**Who it is for**
- Operators of spas, hotels and airport lounges who run massage chairs themselves and mend them on site.
- They want a robotic massage chair that treats the whole body in one session.

**What it must do**
- Seat one person of up to 136 kg, 1.50 to 2.00 m tall.
- Treat at least 450 mm of the back and 300 mm under the seat, both at once, pressing with up to 7 kg on each side of the body.
- Squeeze shoulders, waist, hips, forearms, calves and feet. Warm hands, lower back and feet.
- Recline the back by at least 45°, and raise the legs with 12 kg resting at the soles.
- Let guests sit down from the side, with at least 200 mm of the seat's side clear.
- Bear 500 N on an armrest when a guest stands up, and 300 N when staff push on the rear of the back.
- Bring the guest upright if mains power fails.

**Limits**
- Upright: 1,800 mm long, 1,100 mm wide, 1,400 mm high. Reclined: 2,600 mm long.
- Mass up to 160 kg.
- Passes an 800 mm door with parts removed by hand tools.
- 230 V mains, 200 W, through a standard C14 appliance inlet.

**Duty and service**
- Indoors, twelve 20-minute sessions a day, all year.
- Drives must be replaceable on site with hand tools.
- Upholstery that guests touch must come off for cleaning or renewal.
- IEC 60335-1 and 60335-2-32 apply.

**Volume and maker**
- 200 chairs a year.
- We are a mid-sized maker of powered furniture, with wood, upholstery, plastics, metalwork and assembly shops. Outside firms offer castings, mouldings, machining, plating, electronics and standard drives.

The designer's answer:

**One track that has to fold**

The hard demand is treating back and seat at once in a chair whose back reclines. One massage carriage on a continuous L-shaped track would have to finish the back before it starts on the seat, and a rigid L would not let the back move. So I use two carriages and cut the track where the back hinges: 678 mm of straight rail in the back, and an arc of 420 mm radius through 82° under the seat, about 600 mm.

The hinge lies 12 mm behind the rear edge of the 60 mm channel. When the back goes down 50°, the rail ends can therefore only part. On the centre line the gap opens to 2 × 42 × sin 25° = 35 mm. The controller lets a carriage cross only with the back upright.

A lead screw can't follow an arc, so each carriage climbs module 2 racks on 17-tooth pinions. A 10 N·m worm motor gives 0.9 × 10 / 0.017 = 530 N. The upper carriage, estimated at 9 kg, needs 9 × 9.81 × cos 36° = 71 N plus roller drag. Shared by two 12 mm wide acetal racks, 530 N gives about 265 / (12 × 2 × 0.45) = 25 MPa at the tooth root. The worm holds position without a brake.

**Pressing, kneading and tapping**

Each carriage has two arms with two 50 mm rollers each. At 7 kg an arm, a carriage presses with 137 N. If the far rollers take it all, the lever to the pivot is 90 + 46 + 5 = 141 mm, or 19 N·m. The depth motor delivers 0.9 × 2.5 × 160/17 = 21 N·m at the toothed sector. With the rollers facing up, their drive's own weight, some 4 kg at 0.07 m, adds 2.7 N·m. That makes 22 N·m, just past the rated torque; the current limit allows 2.25 times the rating for a short push.

For kneading I considered separate slides for up-and-down and sideways motion. One shaft passing off-centre and askew through two round elements does both: 5 mm of throw, and 72 × sin 8° = 10 mm to each side at the roller axles, which sit 72 mm from the element's centre. Even at a 15 mm lever, 137 N asks for 2.1 N·m of the motor's 8. A second shaft with 1.5 mm throw rocks the arms for tapping.

**Four movements with a person aboard**

Seat tilt, recline and leg lift each get a self-locking 6 kN actuator. I check them with estimated link masses and 60 % of the sitter, 82 kg, on the back.

- Recline, back level: 82 kg at 0.30 m and 32 kg at 0.35 m make 350 N·m. The shortest lever, 126 mm, gives 680.
- Tilt, ignoring the legs' counterweight: 82 kg at 0.56 m and 32 kg at 0.61 m make 640 N·m, against 1,300.
- Leg lift, level and run out: 12 kg at 0.66 m and 28 kg at 0.39 m make 185 N·m, against 308 at a 57 mm lever.

At recline each back rail bends under 175 N·m. With a section modulus of 6.7 cm³ that is 26 MPa. A tilt pivot takes half the weight, 1.2 kN, and some 68 % of the actuator's 640 / 0.244 = 2,600 N, roughly at right angles to it. That makes 2.1 kN, so its 12 mm bush, backed by 4 mm of plate, carries about 44 MPa of the 80 it is rated for.

The foot box runs out 203 mm on two 20 mm tubes. At full stroke they still fill their 130 mm bushes. Carrying 24 kg about 243 mm beyond the bush mouth, each tube sees 62 MPa. Weight and bush friction come to about 330 N, against the actuator's 750 N.

**Getting in from the side**

An armrest that swings outward is about 750 mm long and would break the width limit. I slide it back 300 mm instead, on two ball slides one above the other, 90 mm apart, so that they resist its twist. That clears about 240 mm of the seat's side.

**Making 200 a year**

Frames are sawn tube and laser-cut S235, welded and powder-coated. The seat rail has a single radius so that it can be rolled from channel. Large shells are 3 mm ABS, vacuum-formed on one tool each, which asks for draft and rounded edges. Racks are laser-cut from acetal plate, shafts are ground bar, cushions are moulded foam under leather, and the calf blocks are rotomoulded with 5 mm walls. Only the small wheels in the foot and calf drums are injection-moulded: 48 a chair, 9,600 a year.

Actuators, gear motors, slides, bearings, pump, valves, supply and battery are bought. Each of 22 air cells has its own hose and valve at 0.4 bar. Six heating pads have 52 °C thermostats.

**Lines that cross moving joints**

Leads and hoses get a bight where the movement is long: in the base for the leg lift, behind the heels for the extension, and beside the seat for each armrest. Each carriage's harness is clamped at both ends with slack between.

**Assembly and repair**

Frames are welded first and carriages are built on the bench. A carriage enters its rail without pinions. These have a 38 mm tip circle and go on afterwards through 40 mm holes in the rails; the same route serves for removal. Seat, back and actuators are pinned on, then lines, front cover, leg unit, base covers, back cushions, armrests and seat follow. Shim rings at the back hinge bring the rails into line.

For service, four screws free the rear shell. The seat pad lifts off hook-and-loop tape to show the armrest screws.

**Check against the brief**

Six changes named below are not yet in the model, and all hold up its release: the front feet, the trap guards and the leg lift for safety, the lower carriage's longer run, the higher shoulder cells and the glued upholstery for the brief.

- Sitter's weight: to be tested. The actuators, rails and tilt bushes above carry it; the seat cloth and its board are unproven.
- Sitter's height: to be tested. The soles rest about 435 mm below the seat's front edge, and 203 mm more is available with legs raised. Taking the lower leg as a quarter of body height, 2.00 m fits, but at 1.50 m the feet alone would hang some 60 mm short when upright. A removable 60 mm foam insert for each sole comes with the chair, as a loose part that the model doesn't show. Held by hook-and-loop tape, it closes that gap: 435 − 60 = 375 mm, a quarter of 1.50 m. It covers the foot rollers and lifts the feet level with the top of the air cells' thickest part, so squeeze and warmth at 1.50 m are to be tested.
- Treated length: met on the back, missed under the seat. On the back the rollers sweep 430 + 92 = 522 mm, from 182 mm above the back pad's lower end. The pad is 638 mm long, so 638 − 182 = 456 mm of the sweep lies behind it. A 504 mm pad would cover only 322 mm, and above it the rollers would have to work through 52 mm or more of head cushion. The head cushion and its pillow are shorter for it. Under the seat they sweep about 350 mm, from 45° at their 330 mm radius plus their 92 mm spacing, but only some 270 mm lies under the cushion. The rest works on the tailbone behind it. The lower carriage must run 6° further forward on its rail, which is long enough, for 270 + 330 × 0.105 = 305 mm, and the front cross tube and seat board make room. It may stand there only while the legs are raised, clear of the lift actuator; so slim a gain is to be measured. How far the tube and the board must give way, and from which leg angle the carriage clears the actuator, has to be worked out.
- Pressure, 7 kg a side: to be tested. With the rollers facing up, the worst case asks 22 N·m of a drive rated at 21, so the motor works above its rating while it swings them out; the worm then holds them. How often the motor may do so without overheating must be asked of its maker.
- Squeezing and warmth: all the named places have their cells or pads; the feel is to be tested. Shoulders are missed on guests taller than about 1.65 m: at 0.34 of body height, those of a 2.00 m guest sit 680 mm up the back from the seat, and their cells end at about 560 mm. These must reach higher; how far they must adjust has to be worked out.
- Recline and leg lift: met, with 50° and the 12 kg load.
- Side entry: met, about 240 mm.
- Armrest, 500 N: to be tested. With the armrest back, its slides overlap by only 150 mm. With its own 12 kg they carry 63 kg; if their rated 60 kg counts for the pair, heavier slides are needed.
- Push from behind, 300 N: the steel braces see 16 MPa; the ABS between them is to be tested.
- Mains failure: met on charge. All four return movements in turn take about 105 s at up to 3 A, or 0.09 Ah of 2.3 Ah.
- Size: met. Upright about 1,610 × 990 × 1,230 mm, over the remote's pocket; reclined at most 2,300 mm.
- Door: met, about 710 mm over the shoulder badges with the armrests off.
- Mass: met at 141 kg.
- Power: the inlet is a C14. The 200 W is to be tested. The massage motors' rated currents add up to 17.6 A, or 422 W. Pump, valves and heaters take another 5.2 A, or 125 W, which leaves the motors under 75 W, so the controller must ration them. Whether back and seat can then still be treated at once has to be worked out.
- Duty: to be tested. Tapping makes some 39 million strokes a year, and its ball links are my first suspects.
- Drive replacement: to be tested. The screws and pins suit hand tools.
- Removable upholstery: missed in part. Seat, back and head cushions come off, and so do the toe pad and the knee edge, on hook-and-loop tape; the leather on armrests, shoulder wings, calf blocks and the back's bolster, the sole pads, the calf liners and the air cells at calves and feet are glued. Zips or hook-and-loop tape must replace the glue, at some cost in sewing. How the leather then keeps to the armrests' hollows, and how the bonded hoses part from the calf and foot cells, has to be worked out.
- Safety standards: missed while the raised leg rest can tip the chair or give way, as told below, and while closing gaps are unguarded; otherwise to be tested. A 300 N armrest drive can trap a hand, and a limit of 1.6 A would let 300 × 1.6 / 1.2 = 400 N through. The limit is therefore 0.6 A, or 150 N. An armrest, estimated at 12 kg, asks for 12 × 9.81 × sin 25° = 50 N on the tilted seat, plus drag. The drive's reversal at that limit must be proved, and the limit must come down further if the measured squeeze can still injure. The seat, back and leg actuators push far harder, up to 6,000 × 3.2 / 3 = 6,400 N at their limit, so guards that stop and reverse them at a touch must be added.

I accept some other weak spots. The pinions run 0.7 mm from the wheel sleeves. The speakers play through the back pad. The largest steel plates need their edges brushed by hand. The raised leg rest is no seat: 136 kg on its far end would tip the chair forward. That one can't stay: the front feet must move forward on outriggers beside the foot box, as far as the centre of gravity demands and without tripping guests. That centre with the legs raised, the outriggers' section and their way past the base covers have to be worked out. Nor is the leg lift made for such a load: 136 kg at 0.66 m make 880 N·m against its 308, so a stronger lift, or a way for it to yield without harm, must be designed and then tested.

design.py (build123d, millimetres) builds the pieces and their assembly, and ends with product, the parts list, where each made piece names the folder of its shop programs. Its other words: bodies: what moves as one, the first standing still; joins: how the copies of a body hold; joints: a tree, each at 0 in the pose drawn; loops: pins that close a linkage; couples: gears, screws, belts and cables; cables: drawn only; order: each copy with the way it comes from, and how far; show: about six seconds of the product at work; bends: pressed aside as the other moves; carries: the load of its use; yearly: how many are made in a year; spec: the ratings, loads, sizes and flows of such a product; drives: what moves each axis; tools: tool points with their payload. Part 1 of 5:

FILE: design.py
"""Robotic massage chair: split L-track, two roller carriages, sliding armrests, three-tier leg unit."""

import math
from contextlib import contextmanager
from functools import cache

from build123d import *


RIGHT, LEFT = -1, 1  # the sitter's sides, as the sign of y
SIDES = (RIGHT, LEFT)
LEATHER = 1.5
ABS_WALL = 3
DRAFT, RIM_GAP = 3, 0.5
SHEET_OVER = 0.1  # a shallow draw leaves the sheet this much thicker
RIB_PITCH, RIB_LOW, RIB_HIGH = 24, 3.5, 7.5  # quilting: stitch to stitch, thickness at a stitch and on a rib

# Posture. Outlines are corners (x, z, radius). The back is measured by n, out of it, and u, up along it.
BACK_LEAN, LEG_LEAN = 36, 12
TILT_AT = (110, 372)
KNEE_AT = (560, 505)
RAIL_N, SPLIT_U, HINGE_N = 225, 500, 183  # the rail's centre line, the split in the track, the hinge behind it
TILT_RANGE, RECLINE_RANGE, LIFT_RANGE = 25, 50, 80
LEG_TRAVEL, ARM_TRAVEL, SITTER_KG = 203, 300, 136

# Base
RUNNER, RUNNER_X, RUNNER_Y, RUNNER_Z = (50, 30, 2), (-315, 480), 270, 31
CROSS_TUBE, CROSS_X = (30, 30, 2), (-220, 100, 465)
STRUT, STRUT_LEAN, STRUT_X, TRESTLE_Z = (40, 25, 2), 28, (-90, 456), 285
WHEEL_X, FLOOR_WHEEL_WIDE, FOOT_X = -267, 14, 400
SPACER, WELD_CHAMFER = (9, 12), 1  # bore and outside
SIDE_COVER_Y, SIDE_COVER_BOTTOM, SIDE_PANEL_HIGH, SILL_HIGH = 243, 18, 39.5, 74
SIDE_PANEL = [(-160, -20), (487, -20), (487, 320, 14), (160, 418, 30), (73, 418, 20)]
SILL = [(-334, -20), (485, -20), (485, 66, 6), (-314, 101, 12)]
SILL_SHOULDER = (18, 34)
SILL_TOE = [(-343, -20), (-290, -20), (-290, 58, 6), (-343, 58, 20)]
SIDE_COVER_SCREWS = [(-68, 112), (453, 92)]
HOOD_X, HOOD_HALF, HOOD_Z, HOOD_KNEE, HOOD_DROP = (-313, -120), 237, (50, 121), -205, 10
PAN_T, PAN_HALF, HOOD_SCREW_Y = 1.5, 222, 100
FRONT_COVER_Z, FRONT_SCREW_Y = (20, 315), 200

# Track: a channel, straight in the back and curved under the seat, with a module 2 rack on its lower flange
CHANNEL, RAIL_Y, RAIL_LONG, SPLIT_GAP = (60, 40, 2.5), 205, 678, 0.5
TRACK_R, TRACK_END = 420, 28
MODULE, BACKLASH = 2, 0.3
RACK_SUNK = 0.5  # the racks' teeth stand back by as much as the loaded wheels settle on their bands
PINION_TEETH, IDLER_TEETH, SECTOR_TEETH = 17, 23, 160
RACK_Y, RACK_WIDE, SERVICE_D = 178, 12, 40  # the pinions go on through a service hole in each rail
BACK_RACK_SCREWS, SEAT_RACK_SCREWS = (-311, 0, 311), (-35.8, -12, 12, 35.8)  # from the middle: mm along the rail, degrees round it

# Frames
PLATE = 4
MEMBER, MEMBER_AT = (40, 40, 2), (150, 120)
FRONT_TUBE_AT = (450, 446)
LEDGE, LEDGE_LONG, LEDGE_NUT = (40, 20, 3), 420, (9, 15)  # the ledge runs up to the front tube, which takes the armrest's twist
BOARD_SCREW_X, HANGER_SCREW_X, HANGER_SCREW_Y = (135, 375), (65, 195, 315, 445), 220
TRUNNION_PAD, TRUNNION_PAD_T = (-55, 55, -47, 66), 5
SEAT_Z, SEAT_BOARD_T, SLING_T = 476, 12, 1
SEAT_PLATE = [(-180, 517, 12), (120, 92, 24), (180, 92, 24), (470, 425, 12), (470, 461, 4), (0, 461, 120), (-87, 553, 6)]
SEAT_PLATE_WINDOW = [(20, 315, 14), (150, 160, 20), (330, 315, 14)]
LEVER_EYE, LEVER_SPACER = (9, 482), 6
HINGE_SHOULDER, HINGE_SHIM = 8, (12, 18, 0.5)  # the back's hinge: its screws' shoulder, and the DIN 988 rings that set its end play
LEVER_PLATE = [(163, 484, 14), (222, 478, 14), (250, 560, 10), (250, 690, 8), (200, 690, 8), (150, 585, 60), (-16, 555, 6), (-16, 504, 6)]
HOOP_D, HOOP_WALL, HOOP_Y, HOOP_N, HOOP_BEND, HOOP_U = 22, 1.5, 185, 104, 45, (715, 915, 1115)
BRACE, BRACE_Y, BRACE_U = (20, 40, 1.5), 110, (620, 1140)
SHELL_SCREW_U = (680, 1080)
POST_D, POST_Y, WING_POST_U, SHELL_POST_U = 16, 183, (740, 860), (580, 1120)
POST_U, POST_STRIP = WING_POST_U + SHELL_POST_U, (30, 3)
CLEVIS_T, CLEVIS_GAP, CLEVIS_WIDE, CLEVIS_REACH, EYE_PIN = 3, 29, 26, 28, 10
TILT_LANE, RECLINE_LANE, LIFT_LANE = -90, 0, 90

# Back upholstery, as corners (y, u, radius) or (n, u, radius); the sections of the back pad and the pillow are (y, height, radius) and (u, height, radius)
SHELL_N, SHELL_DEEP, SHELL_OPEN_U = 140, 87, 595
SHELL = [(-262, 500), (262, 500), (262, 1196, 70), (-262, 1196, 70)]
BOLSTER_N, BOLSTER_OPEN_U = 322, 545
BOLSTER = [(-276, 450), (276, 450), (276, 1222, 55), (-276, 1222, 55)]
BOLSTER_WINDOW = (120, 1170)  # half width and top of the opening that the rollers work through
BACK_PAD_U, BACK_PAD = (402, 1040), [(-232, -40), (232, -40), (232, 72, 22), (138, 24, 60), (0, 14, 150), (-138, 24, 60), (-232, 72, 22)]
PAD_LINING = 4
BACK_QUILT, MESH = (0, 132, 440, 812), (20, 122, 814, 1024)
FLAP = [(-252, 1046, 25), (252, 1046, 25), (252, 1258, 45), (-252, 1258, 45)]
FLAP_LAND = [(-190, 1084, 12), (190, 1084, 12), (190, 1228, 14), (-190, 1228, 14)]
FLAP_THICK, FLAP_SEAM_Y, BACKING = 52, 150, 3
NAMEPLATE, NAMEPLATE_U = (112, 36, 1), 1213
PILLOW_U, PILLOW_HALF, PILLOW_QUILT = 1106, 222, (0, 150, -49, 49)
PILLOW = [(-60, -40), (60, -40), (60, 44, 26), (-5, 62, 100), (-60, 50, 30)]
WING_Y, WING_BOARD, WING_THICK = 285, 9, 58
WING = [(153, 664, 92), (460, 680, 96), (445, 984, 415), (325, 1183, 84), (143, 969, 298)]
WING_LAND = [(290, 945, 14), (325, 945, 14), (325, 1005, 14), (290, 1005, 14)]
WING_SEAM = [(358, 1075), (342, 1040), (322, 985), (303, 925), (292, 850), (298, 760), (320, 690)]
WING_BADGE_AT, WING_BADGE_D = (287, 1052), 58
WING_SCREW_N, WING_BRACKET_T = 356, 4

# Air cells: root length, tip length, width, corner radius and crown
PADDLE, WAIST_CELL, HIP_CELL, ARM_CELL = (280, 250, 185, 42, 12), (250, 235, 142, 32, 8), (385, 360, 130, 34, 7), (300, 340, 80, 24, 9)
HOSE_D, PORT_D, CALF_PORT, PORT_HIGH = 6, 6.1, -34, 7
PORT_Y = {PADDLE: 15, WAIST_CELL: 88, HIP_CELL: 60, ARM_CELL: 16}  # the air inlet, out from the root
WAIST_CELL_AT, HIP_CELL_AT = (356.4, 138, 521, 36), (280, 136, 537.6, 20)  # the middle of the root, and how steeply the cell stands out
PADDLES_AT = ((401, 239, 786, 62), (417, 217, 778, 62))

# Seat upholstery
SEAT_PAD_X, SEAT_RISE = (70, 494), 7
SEAT_PAD = [(-278, -90), (278, -90), (278, 30, 24), (138, 25, 200), (0, 19, 200), (-138, 25, 200), (-278, 30, 24)]
SEAT_QUILT = (0, 132, 110, 458)
SEAT_FLAP, SEAT_FLAP_AT, SEAT_FLAP_DROOP = (536, 68, 4), (511, 540.6), 24

# Armrests
ARM = [(-226, 546, 190), (-36, 817, 190), (465, 643, 225), (554, 476, 240), (547, 199, 104), (282, 153, 700), (-116, 268, 375)]
ARM_SEAM_Y, ARM_FACE_Y, ARM_RIDGE_Y, ARM_BOARD = 406.5, 332, 474, 6
ARM_POCKET = [(-25, 612, 30), (35, 762, 40), (415, 617, 120), (490, 505, 22), (250, 550, 200)]
ARM_POCKET_DEEP = 62
ARM_WINDOW = [(0, 288, 8), (503, 288, 8), (503, 492, 6), (430, 492, 20), (240, 530, 100), (0, 582, 10)]
TRIM_AT, TRIM_SLOPE, TRIM = (195, 544), -12, (540, 48, 3)
TRIM_STUDS, BUTTON_AT, BUTTON_D = (-170, 150), 238, 16
ARM_QUILT = [(-158, 638, 4), (-60, 624), (420, 522), (532, 499, 4), (458, 636, 215), (-33, 806, 180)]
ARM_RIB_ANGLE, CHEVRON = 34, 42
SLIDE, SLIDE_X, SLIDE_Z, SLIDE_SCREW_X = (450, 45, 12.7), 255, (345, 435), (60, 450)
CARRIER_X, CARRIER_Z, CARRIER_T, HANGER_T = (10, 495), (295, 485), 2.5, 4
ARM_STANDOFFS = [(x, z) for x in (70, 440) for z in (307, 473)]
ARM_DRIVE_Z, ARM_DRIVE_SCREW_X, SLIDER_X = 390, (45, 460), 100
ARM_LEAD_AT, ARM_HOSE_AT, ARM_ROLLER_X, ARM_ROLLER_SUNK = (250, 307), (220, 307), (115, 185), 21
ARM_CELL_AT, ARM_CELL_SLOPE, ARM_CELL_DROOP = (236, 392.7, 657), 21, 30
REMOTE, REMOTE_POCKET, POCKET_AT, POCKET_LEAN = (88, 150, 13), (126, 100, 20), (334, 596), 10
SLEEVE, SLEEVE_AT = (104, 62, 7), (232, 376)

# Leg unit, measured from the knee hinge: x out of the shin, z up along it
TIER_X, TIER_HIGH, TIER_Z = (-53, 195), 158, (-69, -229)
TIER_SIDE_Y, DIVIDER_HALF, TIER_WALL = (190, 276), 44, 5
RIVET_NUT, GUIDE_SCREW_Z = (7, 15), 30
HAT_T, HAT_FRONT, HAT_Y, HAT_HALF, HAT_Z = 2.5, 26, 172, 262, (-306, 12)
LEG_TUBE, LEG_TUBE_Z, LEG_TUBE_HALF = (25, 25, 2), (-72, -124, -280), 250  # the tubes run out behind the side blocks
GUIDE_D, GUIDE_Y, GUIDE_Z, GUIDE_BUSH_LONG, STRUT_D = 30, 154, (-400, -58), 130, 20
LEG_TRIM, LEG_TRIM_AT = (166, 62, 2.5), (52, -233)
CALF_SHAFT_X, CALF_DRUM_D, LINER_Y = -2, 58, (59, 164)
CALF_HOSE_Y, FLANGE_HOSE_Z = (53, 185), (-149, -245)

# Foot box
FOOT_SIDE = [(572, 188, 14), (584, 14, 36), (964, 14, 14), (964, 271, 130)]
FOOT_SIDE_LAND = [(625, 140, 10), (630, 60, 20), (912, 60, 10), (912, 195, 95)]
FOOT_Y, FOOT_WALL_T, TRAY_Z, TRAY_X = (186, 276), 2, 20, (545, 940)
DECK_Z, DECK_T, HEEL_X, HUMP_HALF = 88, 2, 668, 54
HUMP = [(HEEL_X + 6, -40), (FOOT_SIDE[3][0], -40), (FOOT_SIDE[3][0], FOOT_SIDE[3][1] - DECK_Z, FOOT_SIDE[3][2]), (HEEL_X + 6, 209 - DECK_Z, 20)]
FOOT_SHAFT_X, FOOT_SHAFT_Z, FOOT_HOSE_Y, FOOT_HOSE_Z = (715, 795, 875), 64, (63, 177), 128
DRUM_Y, DRUM_LONG, DRUM_D, DRUM_CORE, DRUM_PIN_SUNK = 108, 66, 48, 22, 3.5
DRUM_WHEEL, DRUM_WHEEL_BORE, DRUM_SLOTS, DRUM_PIN = (18, 15), 3.2, (-20, 0, 20), 3

# Carriage: x along the track from the drive shaft, z out of the track toward the sitter
SHAFT_D, WHEELBASE = 12, 177
CHASSIS_T, CHASSIS_Y, CHASSIS_FLOOR = 2.5, 147, -92
CHASSIS_SIDE = [(-34, 30, 20), (-34, -32, 14), (15, -80, 4), (15, -100), (165, -100), (165, -70, 4), (211, -70, 6), (211, 30, 20)]
CHASSIS_TUBE, CHASSIS_TUBE_AT, DRAIN_D = (20, 20, 1.5), (197, -55), 10
COLLAR, CRADLE_BOTTOM = (28, 11), -76
WHEEL_D, WHEEL_Y, WHEEL_WIDE, SLEEVE_D = 54, 162, 12, 22
GEARBOX_WIDE, GEARBOX_BOLT_R, HUB_D, HUB_LONG = 44, 19, 20, 12
BIG_GEARBOX, KNEAD_GEARBOX, SMALL_GEARBOX = (32, 28, 43, 80), (32, 28, 43, 56), (25, 26, 38, 70)  # radius, worm offset, motor diameter and length
KNEAD_X, TAP_AT, DEPTH_RANGE = 90, (22, -54), 30
ARM_Y, SKEW, THROW, TAP_THROW = 72, 8, 5, 1.5
KNEAD_BEARING, RING_D, RING_BOLT_R = (30, 47, 9), 66, 28
ARM_T, ROLLER_AT, ROLLER, TAIL = 3, (46, 56), (50, 24), 54
UPPER_RANGE, LOWER_RANGE = (-305, 125), (-25, 20)  # each on its own section; with the back upright either can run on across the split

# Electrics on the floor pan and the carriages
BATTERY, BATTERY_AT = (70, 178, 67), (262, -110)
SUPPLY, SUPPLY_AT, SUPPLY_SCREWS = (115, 215, 30), (10, 108), [(x, y) for x in (-25, 25) for y in (-75, 75)]
PUMP, PUMP_LINING, PUMP_NOTCH, PUMP_AT = (56, 110, 52), (80, 134, 70), (30, 36), (360, -110)
VALVES, VALVES_AT = (40, 180, 42), (360, 115)
MOTHER_BOARD, MOTHER_AT = (100, 160), (-145, 120)
CARRIAGE_BOARD, CARRIAGE_BOARD_AT = (56, 96), (134, 86)
KEYPAD_BOARD = (70, 50)
MOTHER_PLUGS = {name: (40 if k < 8 else -40, k % 8 * 17.5 - 61) for k, name in enumerate(("supply", "tilt", "recline", "lift", "right arm", "left arm", "pump", "valves", "extension", "calf", "foot", "heaters", "lower", "upper", "remote", "sound"))}
CARRIAGE_PLUGS = {name: (21 if k < 4 else -21, k % 4 * 18 - 27) for k, name in enumerate(("kneading", "feed", "track sensor", "depth sensor", "depth", "tapping", "travel"))}
CURRENTS = {"posture": (3, 3.2), "extension": (1.5, 1.9), "arm": (1.2, 0.6), "roller": (1.3, 2.4), "travel": (2.5, 3.2), "depth": (0.6, 1.35), "tapping": (1.6, 3.2), "kneading": (2.8, 4)}  # rated, and the driver's limit, in A
BOARD_T, BOARD_INSET, STANDOFF_HIGH = 1.6, 5, 8
INLET, INLET_AT = (47, 27), (150, 75)
HEATER, HEATER_AT, SPEAKER_D, SPEAKER_AT = (50, 120, 2), (150, 620), 50, (165, 1000)
HAND_HEATER_AT, HAND_HEATER_SLOPE, HEEL_HEATER_AT = (340, 585), 20, (110, 164)
MAGNET, TRACK_MAGNET_Y, DEPTH_SENSOR_X = (10, 10, 5), 166, 62
CHARGER, SENSOR, EARTH_AT, FOOT_WHEEL_AT = (50, 44, 4), (14, 10, 6), (-280, 195), (612, 33)

# Places worked out from the sizes
WORLD = Location()
BACK = Rot(0, -BACK_LEAN, 0)
LEG = Pos(KNEE_AT[0], 0, KNEE_AT[1]) * Rot(0, -LEG_LEAN, 0)
HINGE = (BACK * Pos(HINGE_N, 0, SPLIT_U)).position
TRACK_CENTRE = (BACK * Pos(RAIL_N + TRACK_R, 0, SPLIT_U)).position
TRACK_START = BACK_LEAN - 90  # degrees from the track's lowest point
TRACK_MIDDLE = (TRACK_START + TRACK_END) / 2
RAIL_MIDDLE_U = SPLIT_U + SPLIT_GAP + RAIL_LONG / 2
RUNNER_TOP, PAN_Z = RUNNER_Z + RUNNER[1] / 2, RUNNER_Z - RUNNER[1] / 2
X, Y, Z = Vector(1, 0, 0), Vector(0, 1, 0), Vector(0, 0, 1)
UP_FROM_0 = (Align.CENTER, Align.CENTER, Align.MIN)


# ---------------------------------------------------------------- Shapes that many pieces share


def sin(degrees):
    return math.sin(math.radians(degrees))


def cos(degrees):
    return math.cos(math.radians(degrees))


def tan(degrees):
    return math.tan(math.radians(degrees))


def polar(radius, degrees):
    return radius * cos(degrees), radius * sin(degrees)


def outline(corners, grow=0):
    """A flat face through corners (x, y, radius), grown all round."""
    if sum(a[0] * b[1] - a[1] * b[0] for a, b in zip(corners, corners[1:] + corners[:1])) < 0:
        corners = corners[::-1]
    points = [Vector(c[0], c[1]) for c in corners]
    edges, ends = [], []
    for k, corner in enumerate(corners):
        into, out = (points[k] - points[k - 1]).normalized(), (points[(k + 1) % len(points)] - points[k]).normalized()
        turn = math.atan2(into.cross(out).Z, into.dot(out))
        tip = points[k] + (into + out).cross(Z) * (grow / (1 + into.dot(out)))
        radius = corner[2] + grow * math.copysign(1, turn) if corner[2:] else 0
        reach = radius * abs(math.tan(turn / 2))
        ends.append((tip - into * reach, tip + out * reach))
        if radius:
            edges.append(Edge.make_tangent_arc(ends[-1][0], into, ends[-1][1]))
    edges += [Edge.make_line(a[1], b[0]) for a, b in zip(ends, ends[1:] + ends[:1])]
    return Face(Wire(edges))


def oblong(x0, x1, y0, y1, *radius):
    return [(x0, y0, *radius), (x1, y0, *radius), (x1, y1, *radius), (x0, y1, *radius)]


def bent_section(path, thick):
    """The section of a sheet that follows path with its middle, bent at an inside radius of one thickness."""
    points, sides = [Vector(*p) for p in path], ([], [])
    for k, point in enumerate(points):
        ways = [(b - a).normalized() for a, b in zip(points, points[1:])]
        into, out = ways[max(k - 1, 0)], ways[min(k, len(ways) - 1)]
        turn = into.cross(out).Z
        for side, sign in zip(sides, (1, -1)):
            corner = point + (into + out).cross(Z) * (sign * thick / 2 / (1 + into.dot(out)))
            side.append((corner.X, corner.Y, *([2 * thick if sign * turn > 0 else thick] if abs(turn) > 1e-6 else [])))
    return outline(sides[0] + sides[1][::-1])


def points_round(corners, count):
    """Evenly spaced points on an outline, as complex numbers x + iy."""
    return [complex(p.X, p.Y) for p in outline(corners).outer_wire().positions([k / count for k in range(count)])]


def raised(point, z):
    return Vector(point.real, point.imag, z)


class Cushion:
    """A padded shape on z = 0: upright along its rim up to wall, then round an edge of that radius, and over a crown to a flat land at thick."""

    def __init__(self, rim, land, wall, edge, thick, count=64):
        self.corners, self.wall, self.edge, self.thick, self.count = (rim, land), wall, edge, thick, count

    @cache
    def spokes(self):
        """Lines from the land out to the rim, fanned evenly round the corners."""
        rim, land = points_round(self.corners[0], self.count), points_round(self.corners[1], 600)
        near = [min(range(600), key=lambda k: abs(land[k] - p)) / 600 for p in rim]
        for _ in range(6):
            near = [t + ((near[i - 1] - t + 0.5) % 1 + (near[(i + 1) % len(near)] - t + 0.5) % 1 - 1) / 3 for i, t in enumerate(near)]
        return [(complex(p.X, p.Y), tip) for p, tip in zip(outline(self.corners[1]).outer_wire().positions([t % 1 for t in near]), rim)]

    def crown(self, reach):
        """On a spoke of that length: the crown's run and rise, and the slope at which it meets the edge."""
        slope = 0
        for _ in range(8):
            run, rise = reach - self.edge * (1 - sin(slope)), self.thick - self.wall - self.edge * cos(slope)
            slope = math.degrees(math.atan2(2 * rise, run))
        return run, rise, slope

    def section(self, foot, tip):
        """Along a spoke: four points round the edge and three more over the crown, each with its tangent."""
        out = (tip - foot) / abs(tip - foot)
        run, rise, slope = self.crown(abs(tip - foot))
        edge = [(tip - out * self.edge * (1 - sin(a)), self.wall + self.edge * cos(a), a) for a in (90 + (slope - 90) * k / 3 for k in range(4))]
        crown = [(foot + out * run * s, self.thick - rise * s * s, math.degrees(math.atan(tan(slope) * s))) for s in (2 / 3, 1 / 3, 0)]
        return [(raised(p, z), raised(-out * cos(a), sin(a))) for p, z, a in edge + crown]

    @cache
    def faces(self, grow):
        """Its underside, side, edge, crown and land."""
        wires = []
        for ring in zip(*(self.section(*spoke) for spoke in self.spokes())):
            points = [p + (ring[(i + 1) % self.count][0] - ring[i - 1][0]).cross(up).normalized() * grow for i, (p, up) in enumerate(ring)]
            wires.append(Wire(Edge.make_spline(points, periodic=True, parameters=list(range(self.count + 1)))))
        base = wires[0].translate(-Z * self.wall)
        return Face(base), *(Shell.make_loft(some).face() for some in ([base, wires[0]], wires[:4], wires[3:])), Face(wires[-1])

    @cache
    def solid(self, grow=0):
        return Solid(Shell(self.faces(grow)))

    def cover(self):
        (under, *inside), (rim, *outside) = self.faces(0), self.faces(LEATHER)
        return Solid(Shell([Face(rim.outer_wire(), [under.outer_wire()]), *inside, *outside]))

    def height(self, x, y):
        """How high its crown stands at x, y."""
        point, spokes, heights = complex(x, y), self.spokes(), [self.thick]
        for (a, b), (c, d) in zip(spokes, spokes[1:] + spokes[:1]):
            before, after = ((point - a) * (b - a).conjugate()).imag, ((point - c) * (d - c).conjugate()).imag
            if before >= 0 > after:
                foot, tip = (p + (q - p) * (before / (before - after)) for p, q in ((a, c), (b, d)))
                run, rise, _ = self.crown(abs(tip - foot))
                share = max(((point - foot) / (tip - foot)).real, 0) * abs(tip - foot) / run
                heights.append(self.thick - rise * (share**2 if share < 1 else 1 + math.tanh(2 * share - 2)))
        return min(heights)

    def tangent(self, x, y, lift=0):
        """The plane that touches its cover at x, y."""
        out = Vector(self.height(x - 10, y) - self.height(x + 10, y), self.height(x, y - 10) - self.height(x, y + 10), 20).normalized()
        return Location(Plane(Vector(x, y, self.height(x, y)) + out * (LEATHER + lift), x_dir=Y.cross(out), z_dir=out))


def rounded_pad(section, y0, y1, radii, grow=0):
    """A section (x, z) run from y0 to y1 with both ends rounded, and cut off at z = 0."""
    with BuildPart() as pad:
        extrude(Plane.XZ.offset(-y0 + grow) * outline(section, grow), y1 - y0 + 2 * grow, dir=Y)
        for end, radius in zip((0, -1), radii):
            fillet(pad.faces().sort_by(Axis.Y)[end].edges().sort_by(Axis.Z)[1:], radius + grow)
    return trimmed(pad.part, Z, 0)


def section_height(section):
    """The height of a section's upper side, as a function of x; it levels off toward the ends."""
    reach = section[1][0] - 8
    tops = sorted((p.real, p.imag) for p in points_round(section, 600) if p.imag > 0 and abs(p.real) < reach + 6)

    def height(x):
        x = min(max(x, -reach), reach)
        return next(za + (zb - za) * (x - xa) / (xb - xa) for (xa, za), (xb, zb) in zip(tops, tops[1:]) if xa <= x < xb)

    return height


def ribbed(height, corners, angle, stations):
    """The solid under quilting that lies at height(x, y): its stitch lines run at angle, and it has the outline of corners."""
    along = complex(*polar(1, angle))
    rim = [p / along for p in points_round(corners, 80)]
    start, end = min(p.real for p in rim) - 12, max(p.real for p in rim) + 12
    lines = range(math.floor(min(p.imag for p in rim) / RIB_PITCH - 0.4), math.ceil(max(p.imag for p in rim) / RIB_PITCH + 0.4))
    sections = []
    for k in range(stations):

        def spot(line, lift):
            p = along * complex(start + (end - start) * k / (stations - 1), line * RIB_PITCH)
            return raised(p, height(p.real, p.imag) + lift)

        edges = [Edge.make_spline([spot(n, RIB_LOW), spot(n + 0.5, RIB_HIGH), spot(n + 1, RIB_LOW)], parameters=[0, 1, 2]) for n in lines]
        foot = [edges[-1] @ 1, *(Vector(p.X, p.Y, -60) for p in (edges[-1] @ 1, edges[0] @ 0)), edges[0] @ 0]
        sections.append(Wire(edges + [Edge.make_line(a, b) for a, b in zip(foot, foot[1:])]))
    return (Solid.make_loft(sections) & Solid.extrude(outline(corners), Z * 300)).solid()


def chevrons(height, bounds, angle):
    half = ribbed(height, oblong(*bounds), angle, 9)
    return half.fuse(half.mirror(Plane.YZ)).solid()


def layer(outside, inside=None, hand=RIGHT, windows=(), holes=(), ports=()):
    """What lies between two shapes, less windows, holes (x, y, d) along z and ports (from, along, d, depth); mirrored for the left side."""
    with BuildPart() as part:
        add(outside)
        if inside is not None:
            add(inside, mode=Mode.SUBTRACT)
        for corners in windows:
            extrude(outline(corners), 400, both=True, mode=Mode.SUBTRACT)
        for x, y, d in holes:
            with Locations((x, y)):
                Cylinder(d / 2, 800, mode=Mode.SUBTRACT)
        for port in ports:
            add(drill(*port), mode=Mode.SUBTRACT)
        if hand == LEFT:
            mirror(about=Plane.XY, mode=Mode.REPLACE)
    return part.part


def skived(corners, z):
    """An opening in leather that lies at z, with its edge pared to a slope."""
    return Solid.extrude_taper(outline(corners, 0.7).translate(Z * (z - 0.5)), Z * 3, 55)


def covering(form):
    """Leather or coated cloth, stretched over form."""
    return layer(form(LEATHER), form(0))


def flat(corners, thick, holes=(), windows=(), grow=0):
    """A piece cut from sheet, with holes (x, y, d)."""
    with BuildPart() as part:
        with BuildSketch():
            add(outline(corners, grow))
            for window in windows:
                add(outline(window), mode=Mode.SUBTRACT)
            for x, y, d in holes:
                with Locations((x, y)):
                    Circle(d / 2, mode=Mode.SUBTRACT)
        extrude(amount=thick)
    return part.part


def turned(profile, holes=()):
    """A piece turned to corners (r, z, radius), with drilled holes (from, along, d, depth)."""
    with BuildPart() as part:
        revolve(Plane.XZ * outline(profile), Axis.Z)
        for hole in holes:
            add(drill(*hole), mode=Mode.SUBTRACT)
    return part.part


def drill(start, along, d, depth):
    return Solid.make_cylinder(d / 2, depth, Plane(start, z_dir=along))


def tray(corners, high, radius, grow=0, draft=DRAFT):
    """A forming tool's shape: an outline raised with draft, its top edge rounded."""
    with BuildPart() as part:
        extrude(outline(corners, grow), high + grow, taper=draft)
        fillet(part.faces().sort_by(Axis.Z)[-1].edges(), radius + grow)
    return part.part.solid()


def trimmed(shape, way, start=None, end=None):
    """What lies between start and end along an axis."""
    for place, sign in ((start, 1), (end, -1)):
        shape = shape if place is None else shape.split(Plane(way * place, z_dir=way * sign)).solid()
    return shape


# ---------------------------------------------------------------- Base covers: vacuum-formed ABS


@cache
def side_cover_form(grow):
    with BuildPart() as sill:
        extrude(outline([c[:2] for c in SILL], grow), SILL_HIGH + grow, taper=DRAFT / 2)
        slope = (Vector(*SILL[2][:2]) - Vector(*SILL[3][:2])).normalized()
        out = (Z.cross(slope) * SILL_SHOULDER[1] + Z * SILL_SHOULDER[0]).normalized()
        split(bisect_by=Plane(Vector(*SILL[3][:2], SILL_HIGH - SILL_SHOULDER[1]) + out * grow, z_dir=out), keep=Keep.BOTTOM)
        fillet([e for e in sill.edges() if e.center().Z > 1 and e.center().Y > 0], 7 + grow)
    with BuildPart() as form:
        add([sill.part, tray(SIDE_PANEL, SIDE_PANEL_HIGH, 7, grow), tray(SILL_TOE, SILL_HIGH - 6, 7, grow)])
    return form.part.solid()


SIDE_COVER_HOLES = [(WHEEL_X, RUNNER_Z + 2, 18), *((x, z, 4.8) for x, z in SIDE_COVER_SCREWS)]


def base_cover(hand):
    return layer(trimmed(side_cover_form(ABS_WALL), Y, SIDE_COVER_BOTTOM), side_cover_form(0), hand, holes=SIDE_COVER_HOLES)


def make_right_base_cover():
    return base_cover(RIGHT)


def make_left_base_cover():
    return base_cover(LEFT)


@cache
def hood_form(grow):
    high = HOOD_Z[1] - HOOD_Z[0]
    run = HOOD_X[1] - HOOD_KNEE
    with BuildPart() as form:
        extrude(Plane.XZ * outline([(HOOD_X[0] - 20, -9), (HOOD_X[1] + run, -9), (HOOD_X[1] + run, high - 2 * HOOD_DROP), (HOOD_KNEE, high, 100), (HOOD_X[0] - 20, high)], grow), 300, both=True)
        extrude(outline(oblong(HOOD_X[0] - 9, HOOD_X[1] + 9, -HOOD_HALF, HOOD_HALF), grow), 100, taper=DRAFT, mode=Mode.INTERSECT)
        fillet([e for e in form.edges() if e.center().Z > high / 2 + 10 and abs(e.center().Y) > 100], 8 + grow)
    return form.part.solid()


HOOD_HOLES = [(HOOD_X[0] + 14, s * HOOD_SCREW_Y, 4.8) for s in SIDES]


def make_rear_hood():
    return layer(trimmed(hood_form(ABS_WALL), X, *HOOD_X), hood_form(0), holes=HOOD_HOLES)


def make_front_cover():
    """With a notch for the leg actuator and the leg unit's lines."""
    half, (low, high) = SIDE_COVER_Y - 2, FRONT_COVER_Z
    notch = [(LIFT_LANE + 70, high, 5), (LIFT_LANE + 70, high - 70, 10), (LIFT_LANE - 30, high - 70, 10), (LIFT_LANE - 30, high, 5)]
    return flat([(-half, low, 5), (half, low, 5), (half, high, 5), *notch, (-half, high, 5)], ABS_WALL, [(s * FRONT_SCREW_Y, RUNNER_Z, 4.8) for s in SIDES])


# ---------------------------------------------------------------- Backrest: x across, y up the back, z out of it


@cache
def shell_form(grow):
    return tray(SHELL, SHELL_DEEP, 40, grow, draft=10)


SHELL_HOLES = [(s * BRACE_Y, u, 4.8) for s in SIDES for u in SHELL_SCREW_U]


def make_rear_shell():
    return layer(trimmed(shell_form(ABS_WALL), Y, SHELL_OPEN_U), shell_form(0), holes=SHELL_HOLES)


@cache
def bolster_form(grow):
    return tray(BOLSTER, BOLSTER_N - SHELL_N - ABS_WALL - LEATHER, 24, grow)


BOLSTER_OPENING = oblong(-BOLSTER_WINDOW[0], BOLSTER_WINDOW[0], BOLSTER_OPEN_U - 60, BOLSTER_WINDOW[1], 30)
BOLSTER_HOLES = [(s * POST_Y, u, 5.5) for s in SIDES for u in POST_U] + [(s * SPEAKER_AT[0], SPEAKER_AT[1], 25) for s in SIDES]


def post_openings():
    """For the posts' screws and the speakers"""
    places = [(POST_Y, u, 24) for u in WING_POST_U] + [(POST_Y, u, 12) for u in SHELL_POST_U] + [(*SPEAKER_AT, 16)]
    return [skived(oblong(s * y - half, s * y + half, u - half, u + half, 8), BOLSTER_N - SHELL_N - LEATHER) for s in SIDES for y, u, half in places]


def make_bolster_shell():
    return layer(trimmed(bolster_form(ABS_WALL), Y, BOLSTER_OPEN_U), bolster_form(0), windows=[BOLSTER_OPENING], holes=BOLSTER_HOLES)


def make_bolster_cover():
    """It spans the rollers' opening, and keeps dust out of the track."""
    return layer(trimmed(bolster_form(ABS_WALL + LEATHER), Y, BOLSTER_OPEN_U), [bolster_form(ABS_WALL), *post_openings()])


@cache
def back_pad_form(grow):
    return rounded_pad(BACK_PAD, *BACK_PAD_U, (14, 14), grow)


def make_pad_lining():
    """Spacer cloth, cut away round the wing brackets and the heaters"""
    half, (low, high) = BACK_PAD[1][0] + LEATHER, BACK_PAD_U
    side = [(half, low - LEATHER), (half, WING_POST_U[0] - 32), (POST_Y - 24, WING_POST_U[0] - 32), (POST_Y - 24, WING_POST_U[1] + 32), (half, WING_POST_U[1] + 32), (half, high + LEATHER)]
    heaters = [oblong(s * HEATER_AT[0] - 28, s * HEATER_AT[0] + 28, BOLSTER_OPEN_U - 20, HEATER_AT[1] + 63, 3) for s in SIDES]
    return flat([(*p, 3) for p in side + [(-x, y) for x, y in side[::-1]]], PAD_LINING, windows=heaters)


def make_back_pad_foam():
    return layer(back_pad_form(0))


def make_back_pad_cover():
    return covering(back_pad_form)


@cache
def back_quilt_form():
    height = section_height(BACK_PAD)
    return chevrons(lambda x, y: height(min(x, BACK_QUILT[1] + 5)) + LEATHER, BACK_QUILT, -CHEVRON)


def make_back_quilt():
    return layer(back_quilt_form(), back_pad_form(LEATHER))


def make_neck_mesh():
    return flat(oblong(0, MESH[1] - MESH[0], MESH[2], MESH[3], 3), 1)


HEAD_FLAP = Cushion(FLAP, FLAP_LAND, 26, 20, FLAP_THICK, 96)


def make_head_flap_foam():
    return layer(HEAD_FLAP.solid(0))


def make_head_flap_cover():
    return layer(HEAD_FLAP.cover())


def make_head_flap_back():
    return flat(FLAP, BACKING, grow=2 * LEATHER)


def make_nameplate():
    long, wide, thick = NAMEPLATE
    return flat(oblong(-long / 2, long / 2, -wide / 2, wide / 2, 1), thick)


@cache
def pillow_form(grow):
    return rounded_pad(PILLOW, -PILLOW_HALF, PILLOW_HALF, (16, 16), grow).rotate(Axis.Z, 90)


def make_pillow_foam():
    return layer(pillow_form(0))


def make_pillow_cover():
    return covering(pillow_form)


def make_pillow_back():
    return flat(oblong(-PILLOW_HALF, PILLOW_HALF, PILLOW[0][0], PILLOW[1][0], 3), BACKING, grow=LEATHER)


@cache
def pillow_quilt_form():
    height = section_height(PILLOW)
    return chevrons(lambda x, y: height(y) + LEATHER, PILLOW_QUILT, CHEVRON)


def make_pillow_quilt():
    return layer(pillow_quilt_form(), pillow_form(LEATHER))


SHOULDER_WING = Cushion(WING, WING_LAND, 13, 12, WING_THICK)


def make_wing_board():
    return flat(WING, WING_BOARD, [(WING_SCREW_N, u, 8) for u in WING_POST_U], grow=-0.3)


@cache
def wing_foam_form():
    return trimmed(SHOULDER_WING.solid(0), Z, WING_BOARD)


def make_right_wing_foam():
    return layer(wing_foam_form())


def make_left_wing_foam():
    return layer(wing_foam_form(), hand=LEFT)


def make_wing_lining():
    bracket = oblong(BOLSTER_N - 6, WING_SCREW_N + 16, WING_POST_U[0] - 27, WING_POST_U[1] + 27, 3)
    return flat(WING, LEATHER, windows=[bracket], grow=LEATHER)


def make_right_wing_cover():
    return layer(SHOULDER_WING.cover())


def make_left_wing_cover():
    return layer(SHOULDER_WING.cover(), hand=LEFT)


def make_wing_badge():
    r = WING_BADGE_D / 2
    return turned([(0, 0), (r, 0), (r, 3), (r - 4, 10), (0, 10)])


def make_wing_badge_ring():
    r = WING_BADGE_D / 2 - 5
    return turned([(r - 7, 0), (r, 0), (r, 2), (r - 1, 3), (r - 6, 3), (r - 7, 2)])


# ---------------------------------------------------------------- Air cells: two formed halves, seamed round the rim, with an inlet in the back


@cache
def cell(sizes):
    """A cell's half: its root lies along x, and it reaches out along y."""
    root, tip, wide, corner, crown = sizes
    rim = [(-root / 2, 0, corner), (root / 2, 0, corner), (tip / 2, wide, corner), (-tip / 2, wide, corner)]
    reach = (min(root, tip) - wide) / 2 + 12
    return Cushion(rim, oblong(-reach, reach, wide / 2 - 8, wide / 2 + 8, 7), 1, 2, crown, 56)


def cell_back(sizes):
    return layer(cell(sizes).cover(), holes=[(0, PORT_Y[sizes], PORT_D)])


def make_paddle_back():
    return cell_back(PADDLE)


def make_paddle_face():
    return layer(cell(PADDLE).cover())


def make_waist_cell_back():
    return cell_back(WAIST_CELL)


def make_waist_cell_face():
    return layer(cell(WAIST_CELL).cover())


def make_hip_cell_back():
    return cell_back(HIP_CELL)


def make_hip_cell_face():
    return layer(cell(HIP_CELL).cover())


def make_arm_cell_back():
    return cell_back(ARM_CELL)


def make_arm_cell_face():
    return layer(cell(ARM_CELL).cover())


# ---------------------------------------------------------------- Seat: x across, y forward


@cache
def seat_pad_form(grow):
    """Run along its slope, with the ends upright below their rounding."""
    with BuildPart() as pad:
        extrude(Plane.XZ.offset(grow - SEAT_PAD_X[0]) * outline(SEAT_PAD, grow), (SEAT_PAD_X[1] - SEAT_PAD_X[0] + 2 * grow) / cos(SEAT_RISE), dir=(0, cos(SEAT_RISE), sin(SEAT_RISE)))
        for end, radius in ((0, 12), (-1, 22)):
            fillet(pad.faces().sort_by(Axis.Y)[end].edges().sort_by(Axis.Z)[1:], radius + grow)
    return trimmed(pad.part, Z, 0)


def make_seat_foam():
    return layer(seat_pad_form(0))


def make_seat_cover():
    return covering(seat_pad_form)


@cache
def seat_quilt_form():
    height = section_height(SEAT_PAD)
    return chevrons(lambda x, y: height(x) + (y - SEAT_PAD_X[0]) * tan(SEAT_RISE) + LEATHER, SEAT_QUILT, -CHEVRON)


def make_seat_quilt():
    return layer(seat_quilt_form(), seat_pad_form(LEATHER))


def make_seat_flap():
    long, wide, thick = SEAT_FLAP
    return flat(oblong(-long / 2, long / 2, -wide / 2, wide / 2, 14), thick)


def make_seat_zip():
    return flat(oblong(-250, 250, 0, 12, 2), 2)


# ---------------------------------------------------------------- Armrests: x forward, y up, z away from the seam between body and panel


ARM_DEEP = ARM_SEAM_Y - ARM_FACE_Y - ABS_WALL - LEATHER


@cache
def arm_body_form(grow):
    """The band, the inner face and the pocket for the forearm. It is formed toward the seat."""
    with BuildPart() as form:
        add(tray(ARM, ARM_DEEP + ABS_WALL, 14, grow - ABS_WALL))
        add(tray(ARM_POCKET, ARM_POCKET_DEEP + 8, 12, -grow, draft=5).mirror(Plane.XY.offset((ARM_DEEP + 8) / 2)), mode=Mode.SUBTRACT)
        fillet(form.faces().sort_by(Axis.Z)[-1].inner_wires()[0].edges(), 5 + grow)
    return form.part.solid()


ARM_DRIVE_WINDOW = oblong(CARRIER_X[0] + 15, CARRIER_X[1] - 15, SLIDE_Z[0] - 12, SLIDE_Z[1] + 12, 10)
ARM_BODY_HOLES = [(x, z, 5.5) for x, z in ARM_STANDOFFS] + [(*ARM_LEAD_AT, 12), (*ARM_HOSE_AT, 12)]
POCKET_BACK = (Vector(*ARM_POCKET[0][:2]), Vector(*ARM_POCKET[1][:2]))
ARM_PORT_WAY = (POCKET_BACK[0] - POCKET_BACK[1]).cross(Z).normalized()
ARM_PORT = (POCKET_BACK[0] * 0.42 + POCKET_BACK[1] * 0.58 + Z * 32 - ARM_PORT_WAY * 15, ARM_PORT_WAY, 8, 30)  # for the air cell's hose


def under_ledge(x, sunk):
    """A point below the ledge that the forearm lies on."""
    (x0, z0, _), (x1, z1, _) = ARM_POCKET[0], ARM_POCKET[-1]
    return x, z0 + (z1 - z0) * (x - x0) / (x1 - x0) - sunk


ARM_ROLLERS = [under_ledge(x, ARM_ROLLER_SUNK) for x in ARM_ROLLER_X]
ARM_ROLLER_WINDOW = [(*under_ledge(x, sunk), 8.5) for x, sunk in ((ARM_ROLLER_X[0] - 28, 9), (ARM_ROLLER_X[1] + 28, 9), (ARM_ROLLER_X[1] + 28, -22), (ARM_ROLLER_X[0] - 28, -22))]


@cache
def arm_shell_form():
    return layer(trimmed(arm_body_form(ABS_WALL), Z, RIM_GAP), arm_body_form(0), windows=[ARM_DRIVE_WINDOW, ARM_ROLLER_WINDOW], holes=ARM_BODY_HOLES, ports=[ARM_PORT])


def make_right_arm_shell():
    return layer(arm_shell_form(), hand=LEFT)


def make_left_arm_shell():
    return layer(arm_shell_form())


def carrier_opening():
    return skived(ARM_WINDOW, ARM_DEEP + ABS_WALL)


@cache
def arm_cover_form():
    return layer(arm_body_form(ABS_WALL + LEATHER), [arm_body_form(ABS_WALL), carrier_opening()], ports=[ARM_PORT])


def make_right_arm_cover():
    return layer(arm_cover_form(), hand=LEFT)


def make_left_arm_cover():
    return layer(arm_cover_form())


def on_trim(along, across=0):
    return TRIM_AT[0] + along * cos(TRIM_SLOPE) - across * sin(TRIM_SLOPE), TRIM_AT[1] + along * sin(TRIM_SLOPE) + across * cos(TRIM_SLOPE)


def round_trim(long, wide):
    return [(*on_trim(x, y), r) for x, y, r in oblong(-long / 2, long / 2, -wide / 2, wide / 2, wide / 2 - 0.5)]


ARM_PANEL_THICK = ARM_RIDGE_Y - ARM_SEAM_Y - LEATHER
ARM_PANEL = Cushion(ARM, round_trim(TRIM[0] - 8, TRIM[1] - 8), ARM_BOARD + 2, 12, ARM_PANEL_THICK, 96)
TRIM_POST_D, TRIM_SPIGOT, TRIM_POST_LONG = 10, 6, ARM_RIDGE_Y - ARM_SEAM_Y - ARM_BOARD
TRIM_HOLES = [*((*on_trim(x), TRIM_POST_D) for x in TRIM_STUDS), (*on_trim(BUTTON_AT), 24), *((x, z, 16) for x, z in ARM_ROLLERS)]


def trim_opening():
    return skived(round_trim(TRIM[0] - 26, 28), ARM_PANEL_THICK)


def make_arm_board():
    holes = [(x, z, 5.5) for x, z in ARM_STANDOFFS + [on_trim(x) for x in TRIM_STUDS]] + [(*on_trim(BUTTON_AT), 12), *((x, z, 6.2) for x, z in ARM_ROLLERS)]
    return flat(ARM, ARM_BOARD, holes, grow=-0.3)


@cache
def arm_foam_form():
    return trimmed(ARM_PANEL.solid(0), Z, ARM_BOARD)


def make_right_arm_foam():
    return layer(arm_foam_form(), holes=TRIM_HOLES)


def make_left_arm_foam():
    return layer(arm_foam_form(), hand=LEFT, holes=TRIM_HOLES)


def make_right_arm_panel():
    return layer(ARM_PANEL.cover(), trim_opening())


def make_left_arm_panel():
    return layer(ARM_PANEL.cover(), trim_opening(), LEFT)


@cache
def arm_quilt_form():
    return ribbed(lambda x, y: ARM_PANEL.height(x, y) + LEATHER + 0.5, ARM_QUILT, ARM_RIB_ANGLE, 24)


POCKET_PLANE = ARM_PANEL.tangent(*POCKET_AT, RIB_HIGH + 1) * Rot(0, 0, -POCKET_LEAN) * Pos(0, REMOTE_POCKET[1] / 2, 0)  # at the pocket's mouth


def pocket_outline(above):
    wide, high, _ = REMOTE_POCKET
    return [(-wide / 2, above, 4), (-wide / 2, -high, 42), (wide / 2, -high, 42), (wide / 2, above, 4)]


@cache
def pocket_quilt_form():
    """With a level patch for the remote's pocket."""
    return arm_quilt_form().fuse(Solid.extrude(outline(pocket_outline(20), 2), Z * -32).moved(POCKET_PLANE)).solid()


def make_right_arm_quilt():
    return layer(pocket_quilt_form(), ARM_PANEL.solid(LEATHER))


def make_left_arm_quilt():
    return layer(arm_quilt_form(), ARM_PANEL.solid(LEATHER), LEFT)


def make_arm_trim():
    long, wide, thick = TRIM
    return flat(oblong(-long / 2, long / 2, -wide / 2, wide / 2, wide / 2 - 0.5), thick, [(BUTTON_AT, 0, BUTTON_D + 0.2), *((x, 0, TRIM_SPIGOT + 0.2) for x in TRIM_STUDS)])


def make_trim_post():
    """Soldered into the trim; it stands on the armrest's board"""
    r, long = TRIM_POST_D / 2, TRIM_POST_LONG
    return turned([(0, -2.8), (TRIM_SPIGOT / 2, -2.8), (TRIM_SPIGOT / 2, 0), (r, 0), (r, long - 0.5), (r - 0.5, long), (2.5, long), (2.5, long - 12), (2.1, long - 12), (2.1, long - 16), (0, long - 17.25)])


def make_arm_inlay():
    long, wide, _ = TRIM
    return flat([(-long / 2 + 24, wide / 2 - 1, 2), (-long / 2 + 30, -9, 24), (BUTTON_AT - 20, -9, 24), (BUTTON_AT - 14, wide / 2 - 1, 2)], 5)


@cache
def pocket_form(grow):
    return tray([c if c[1] < 0 else c[:2] for c in pocket_outline(40)], REMOTE_POCKET[2] - LEATHER, 9, grow, draft=20)


def make_remote_pocket():
    return layer(trimmed(pocket_form(LEATHER), Y, end=0), pocket_form(0))


def make_pocket_back():
    return flat(pocket_outline(36), 2, grow=2 * LEATHER)


@cache
def sleeve_form(grow):
    long, wide, high = SLEEVE
    return tray(oblong(-long, long, -wide / 2 + 4, wide / 2 - 4, 10), high, 5, grow, draft=25)

def make_phone_sleeve():
    """Open at both ends."""
    return layer(trimmed(sleeve_form(LEATHER), X, -SLEEVE[0] / 2, SLEEVE[0] / 2), sleeve_form(0))


# ---------------------------------------------------------------- Leg unit


def tier_section(deep):
    """A block's side view: x up the shin, z out of it."""
    return [(-TIER_HIGH / 2 + LEATHER, -40), (TIER_HIGH / 2 - LEATHER, -40), (TIER_HIGH / 2 - LEATHER, deep - LEATHER, 78), (-TIER_HIGH / 2 + LEATHER, deep - LEATHER, 48)]


@cache
def side_block_form(grow):
    """The right one: y runs outward."""
    return rounded_pad(tier_section(TIER_X[1] - TIER_X[0]), LEATHER, TIER_SIDE_Y[1] - TIER_SIDE_Y[0] - LEATHER, (12, 26), grow)


@cache
def divider_form(grow):
    return rounded_pad(tier_section(TIER_X[1] - HAT_FRONT), LEATHER - DIVIDER_HALF, DIVIDER_HALF - LEATHER, (14, 14), grow)


SIDE_BLOCK_SCREWS = [(x, y) for x in (-27, 30) for y in (17, 60)]  # the inner pair holds the block against its air cell
DIVIDER_SCREWS = [(x, 0) for x in (-28, 35)]


@cache
def block_core_form(form, grow):
    with BuildPart() as core:
        add(trimmed(form(grow), Z, -grow) if grow else form(0))
        fillet(core.faces().sort_by(Axis.Z)[0].edges(), 8 + grow)
    return core.part.solid()


def block_core(form, screws, side=RIGHT):
    """A rotomoulded, hollow block."""
    with BuildPart() as core:
        add(block_core_form(form, 0))
        add(block_core_form(form, -TIER_WALL), mode=Mode.SUBTRACT)
        for x, y in screws:
            add(drill((x, y, 0), Z, RIVET_NUT[0], 2 * TIER_WALL), mode=Mode.SUBTRACT)
        if side == LEFT:
            mirror(about=Plane.XZ, mode=Mode.REPLACE)
    return core.part


def make_right_tier_core():
    return block_core(side_block_form, SIDE_BLOCK_SCREWS)


def make_left_tier_core():
    return block_core(side_block_form, SIDE_BLOCK_SCREWS, LEFT)


def make_divider_core():
    return block_core(divider_form, DIVIDER_SCREWS)


def make_right_tier_cover():
    return covering(side_block_form)


def make_left_tier_cover():
    return covering(lambda grow: side_block_form(grow).mirror(Plane.XZ))


def make_divider_cover():
    return covering(divider_form)


CALF_CELL_RIM = [(HAT_FRONT + 14, -66, 14), (TIER_X[1] - 13, -66, 36), (TIER_X[1] - 13, 66, 66), (HAT_FRONT + 14, 66, 14)]
CALF_CELL_TOP = [(HAT_FRONT + 16, -62, 24), (TIER_X[1] - 20, -62, 32), (TIER_X[1] - 20, 61, 60), (HAT_FRONT + 16, 61, 24)]
CALF_CELL = Cushion(CALF_CELL_TOP, oblong(90, 120, -14, 10, 10), 14, 9, 32)
FOOT_CELL_RIM = [(HEEL_X + 16, DECK_Z + 4, 12), (950, DECK_Z + 4, 8), (950, 254, 116), (HEEL_X + 16, 198, 12)]
FOOT_CELL_TOP = [(HEEL_X + 22, DECK_Z + 26, 24), (940, DECK_Z + 26, 24), (940, 240, 82), (HEEL_X + 22, 193, 28)]
FOOT_CELL = Cushion(FOOT_CELL_TOP, oblong(770, 850, 152, 172, 9), 14, 9, 31, 80)
CELL_BACK = 2
CALF_INLET = ((CALF_CELL_TOP[0][0] - 6, CALF_PORT, PORT_HIGH), X, PORT_D, 12)  # the hose is bonded into it
FOOT_INLET = ((FOOT_CELL_TOP[0][0] - 6, FOOT_HOSE_Z, PORT_HIGH), X, PORT_D, 14)


def make_calf_cell_back():
    return flat(CALF_CELL_RIM, CELL_BACK)


def make_right_calf_cell():
    return layer(CALF_CELL.cover(), ports=[CALF_INLET])


def make_left_calf_cell():
    return layer(CALF_CELL.cover(), hand=LEFT, ports=[CALF_INLET])


def make_foot_cell_back():
    return flat(FOOT_CELL_RIM, CELL_BACK)


def make_right_foot_cell():
    return layer(FOOT_CELL.cover(), ports=[FOOT_INLET])


def make_left_foot_cell():
    return layer(FOOT_CELL.cover(), hand=LEFT, ports=[FOOT_INLET])


@cache
def calf_liner_form(grow):
    return tray(oblong(HAT_Z[0] + 4, -8, *LINER_Y, 12), 8, 6, grow, draft=15)


def make_calf_liner():
    return covering(calf_liner_form)


def make_knee_binding():
    return flat(oblong(-6, HAT_Z[1], DIVIDER_HALF + 1, TIER_SIDE_Y[0] - 1, 3), 5)


SOLE = Cushion(oblong(HEEL_X + 8, 950, HUMP_HALF + 5, FOOT_Y[0] - 5, 16), oblong(HEEL_X + 30, 915, 88, 150, 14), 8, 10, 24)


def make_sole_pad():
    return layer(SOLE.cover())


def make_calf_trim():
    long, wide, thick = LEG_TRIM
    return flat(calf_trim_outline(), thick)


def calf_trim_outline():
    long, wide, _ = LEG_TRIM
    return [(-long / 2, -wide / 2, 12), (long / 2, -wide / 2, wide / 2 - 0.5), (long / 2, wide / 2, wide / 2 - 0.5), (-long / 2, wide / 2, 12)]


def make_calf_inlay():
    return flat(calf_trim_outline(), 1.5, grow=-7)


def make_calf_badge():
    with BuildPart() as badge:
        with BuildSketch():
            Ellipse(26, 12)
        extrude(amount=1)
    return badge.part


FOOT_PAD_Y = FOOT_Y[0] + FOOT_WALL_T
FOOT_PAD = Cushion(FOOT_SIDE, FOOT_SIDE_LAND, 72, 10, FOOT_Y[1] - FOOT_PAD_Y - LEATHER, 110)


@cache
def gear_room():
    """The hollow in a foot pad for the roller gears, the bushes and the wheel's nut"""
    return tray([(FOOT_WHEEL_AT[0] - 11, FOOT_WHEEL_AT[1] - 11, 10), (FOOT_SHAFT_X[2] + 30, FOOT_SHAFT_Z - 34, 12), (FOOT_SHAFT_X[2] + 30, FOOT_SHAFT_Z + 30, 12), (FOOT_WHEEL_AT[0] - 11, FOOT_SHAFT_Z + 30, 12)], 34, 5, draft=2)


def make_right_foot_foam():
    return layer(FOOT_PAD.solid(0), gear_room())


def make_left_foot_foam():
    return layer(FOOT_PAD.solid(0), gear_room(), LEFT)


def make_right_foot_cover():
    return layer(FOOT_PAD.cover())


def make_left_foot_cover():
    return layer(FOOT_PAD.cover(), hand=LEFT)


@cache
def hump_form(grow):
    return rounded_pad(HUMP, LEATHER - HUMP_HALF, HUMP_HALF - LEATHER, (12, 12), grow)


@cache
def motor_room():
    """The hollow over the foot rollers' motor"""
    return tray(oblong(FOOT_SHAFT_X[0] - 31, FOOT_SHAFT_X[1] + 40, -34, 34, 10), 27, 5, draft=2)


def make_foot_hump_foam():
    return layer(hump_form(0), motor_room())


def make_foot_hump_cover():
    return covering(hump_form)


@cache
def toe_form(grow):
    return tray(oblong(LEATHER - FOOT_Y[0], FOOT_Y[0] - LEATHER, FOOT_SIDE[1][1], DECK_Z - LEATHER, 5), FOOT_SIDE[2][0] - TRAY_X[1], 3, grow, draft=1)


def make_toe_foam():
    return layer(toe_form(0))


def make_toe_cover():
    return covering(toe_form)


LEG_COVER_DEEP = LEG_TUBE[0]
LEG_COVER_WINDOW = oblong(-LIFT_LANE - 75, 32 - LIFT_LANE, LEG_TUBE_Z[1] - 60, LEG_TUBE_Z[1] + 24, 8)
LEG_COVER_HOLES = [(s * 170, z, 4.8) for s in SIDES for z in LEG_TUBE_Z[::2]]


@cache
def leg_cover_form(grow):
    return tray(oblong(-HAT_HALF + 1, HAT_HALF - 1, HAT_Z[0] - 60, -50, 20), LEG_COVER_DEEP, 7, grow)


def make_leg_rear_cover():
    return layer(trimmed(trimmed(leg_cover_form(ABS_WALL), Y, HAT_Z[0]), Z, RIM_GAP), leg_cover_form(0), windows=[LEG_COVER_WINDOW], holes=LEG_COVER_HOLES)


HEEL_COVER_X, HEEL_COVER_TOP = 569, 184
HEEL_COVER_HOLES = [(s * 110, TRAY_Z + 40, 4.8) for s in SIDES]


@cache
def heel_cover_form(grow):
    return tray(oblong(-HAT_HALF + 1, HAT_HALF - 1, TRAY_Z - 6, 260, 30), HEEL_COVER_X - TRAY_X[0], 9, grow)


def make_heel_cover():
    return layer(trimmed(heel_cover_form(ABS_WALL), Y, end=HEEL_COVER_TOP), heel_cover_form(0), holes=HEEL_COVER_HOLES)


# ---------------------------------------------------------------- Frames: sawn tube and cut plate, welded


def box_tube(section, long, holes=(), slant=(0, 0)):
    """A rectangular tube along x, centred, w along y and h along z; slant leans its ends about z."""
    w, h, wall = section
    with BuildPart() as tube:
        with BuildSketch(Plane.YZ):
            RectangleRounded(w, h, wall + 1)
            RectangleRounded(w - 2 * wall, h - 2 * wall, 1, mode=Mode.SUBTRACT)
        extrude(amount=long / 2 + w, both=True)
        for end, angle in zip((-1, 1), slant):
            split(bisect_by=Plane(X * end * long / 2, z_dir=Vector(cos(angle), -sin(angle)) * -end))
        for hole in holes:
            add(drill(*hole), mode=Mode.SUBTRACT)
    return tube.part


def folded(path, thick, long, holes=(), windows=()):
    """A sheet bent along path (x, z), centred along y, with holes (from, along, d, depth) and windows (plane, corners)."""
    with BuildPart() as part:
        extrude(Plane.XZ * bent_section(path, thick), long / 2, both=True)
        for hole in holes:
            add(drill(*hole), mode=Mode.SUBTRACT)
        for plane, corners in windows:
            extrude(plane * outline(corners), thick + 1, both=True, mode=Mode.SUBTRACT)
    return part.part


def bent_tube(points, radius, d, wall):
    with BuildPart() as tube:
        with BuildLine() as path:
            FilletPolyline(*points, radius=radius)
        with BuildSketch(Plane(points[0], z_dir=Vector(points[1]) - Vector(points[0]))):
            Circle(d / 2)
            Circle(d / 2 - wall, mode=Mode.SUBTRACT)
        sweep(path=path.wire())
    return tube.part


PILOT = 3.4  # for a 4.2 tapping screw
RUNNER_MIDDLE = sum(RUNNER_X) / 2
STRUT_HIGH = TRESTLE_Z - STRUT[0] / 2 - RUNNER_TOP
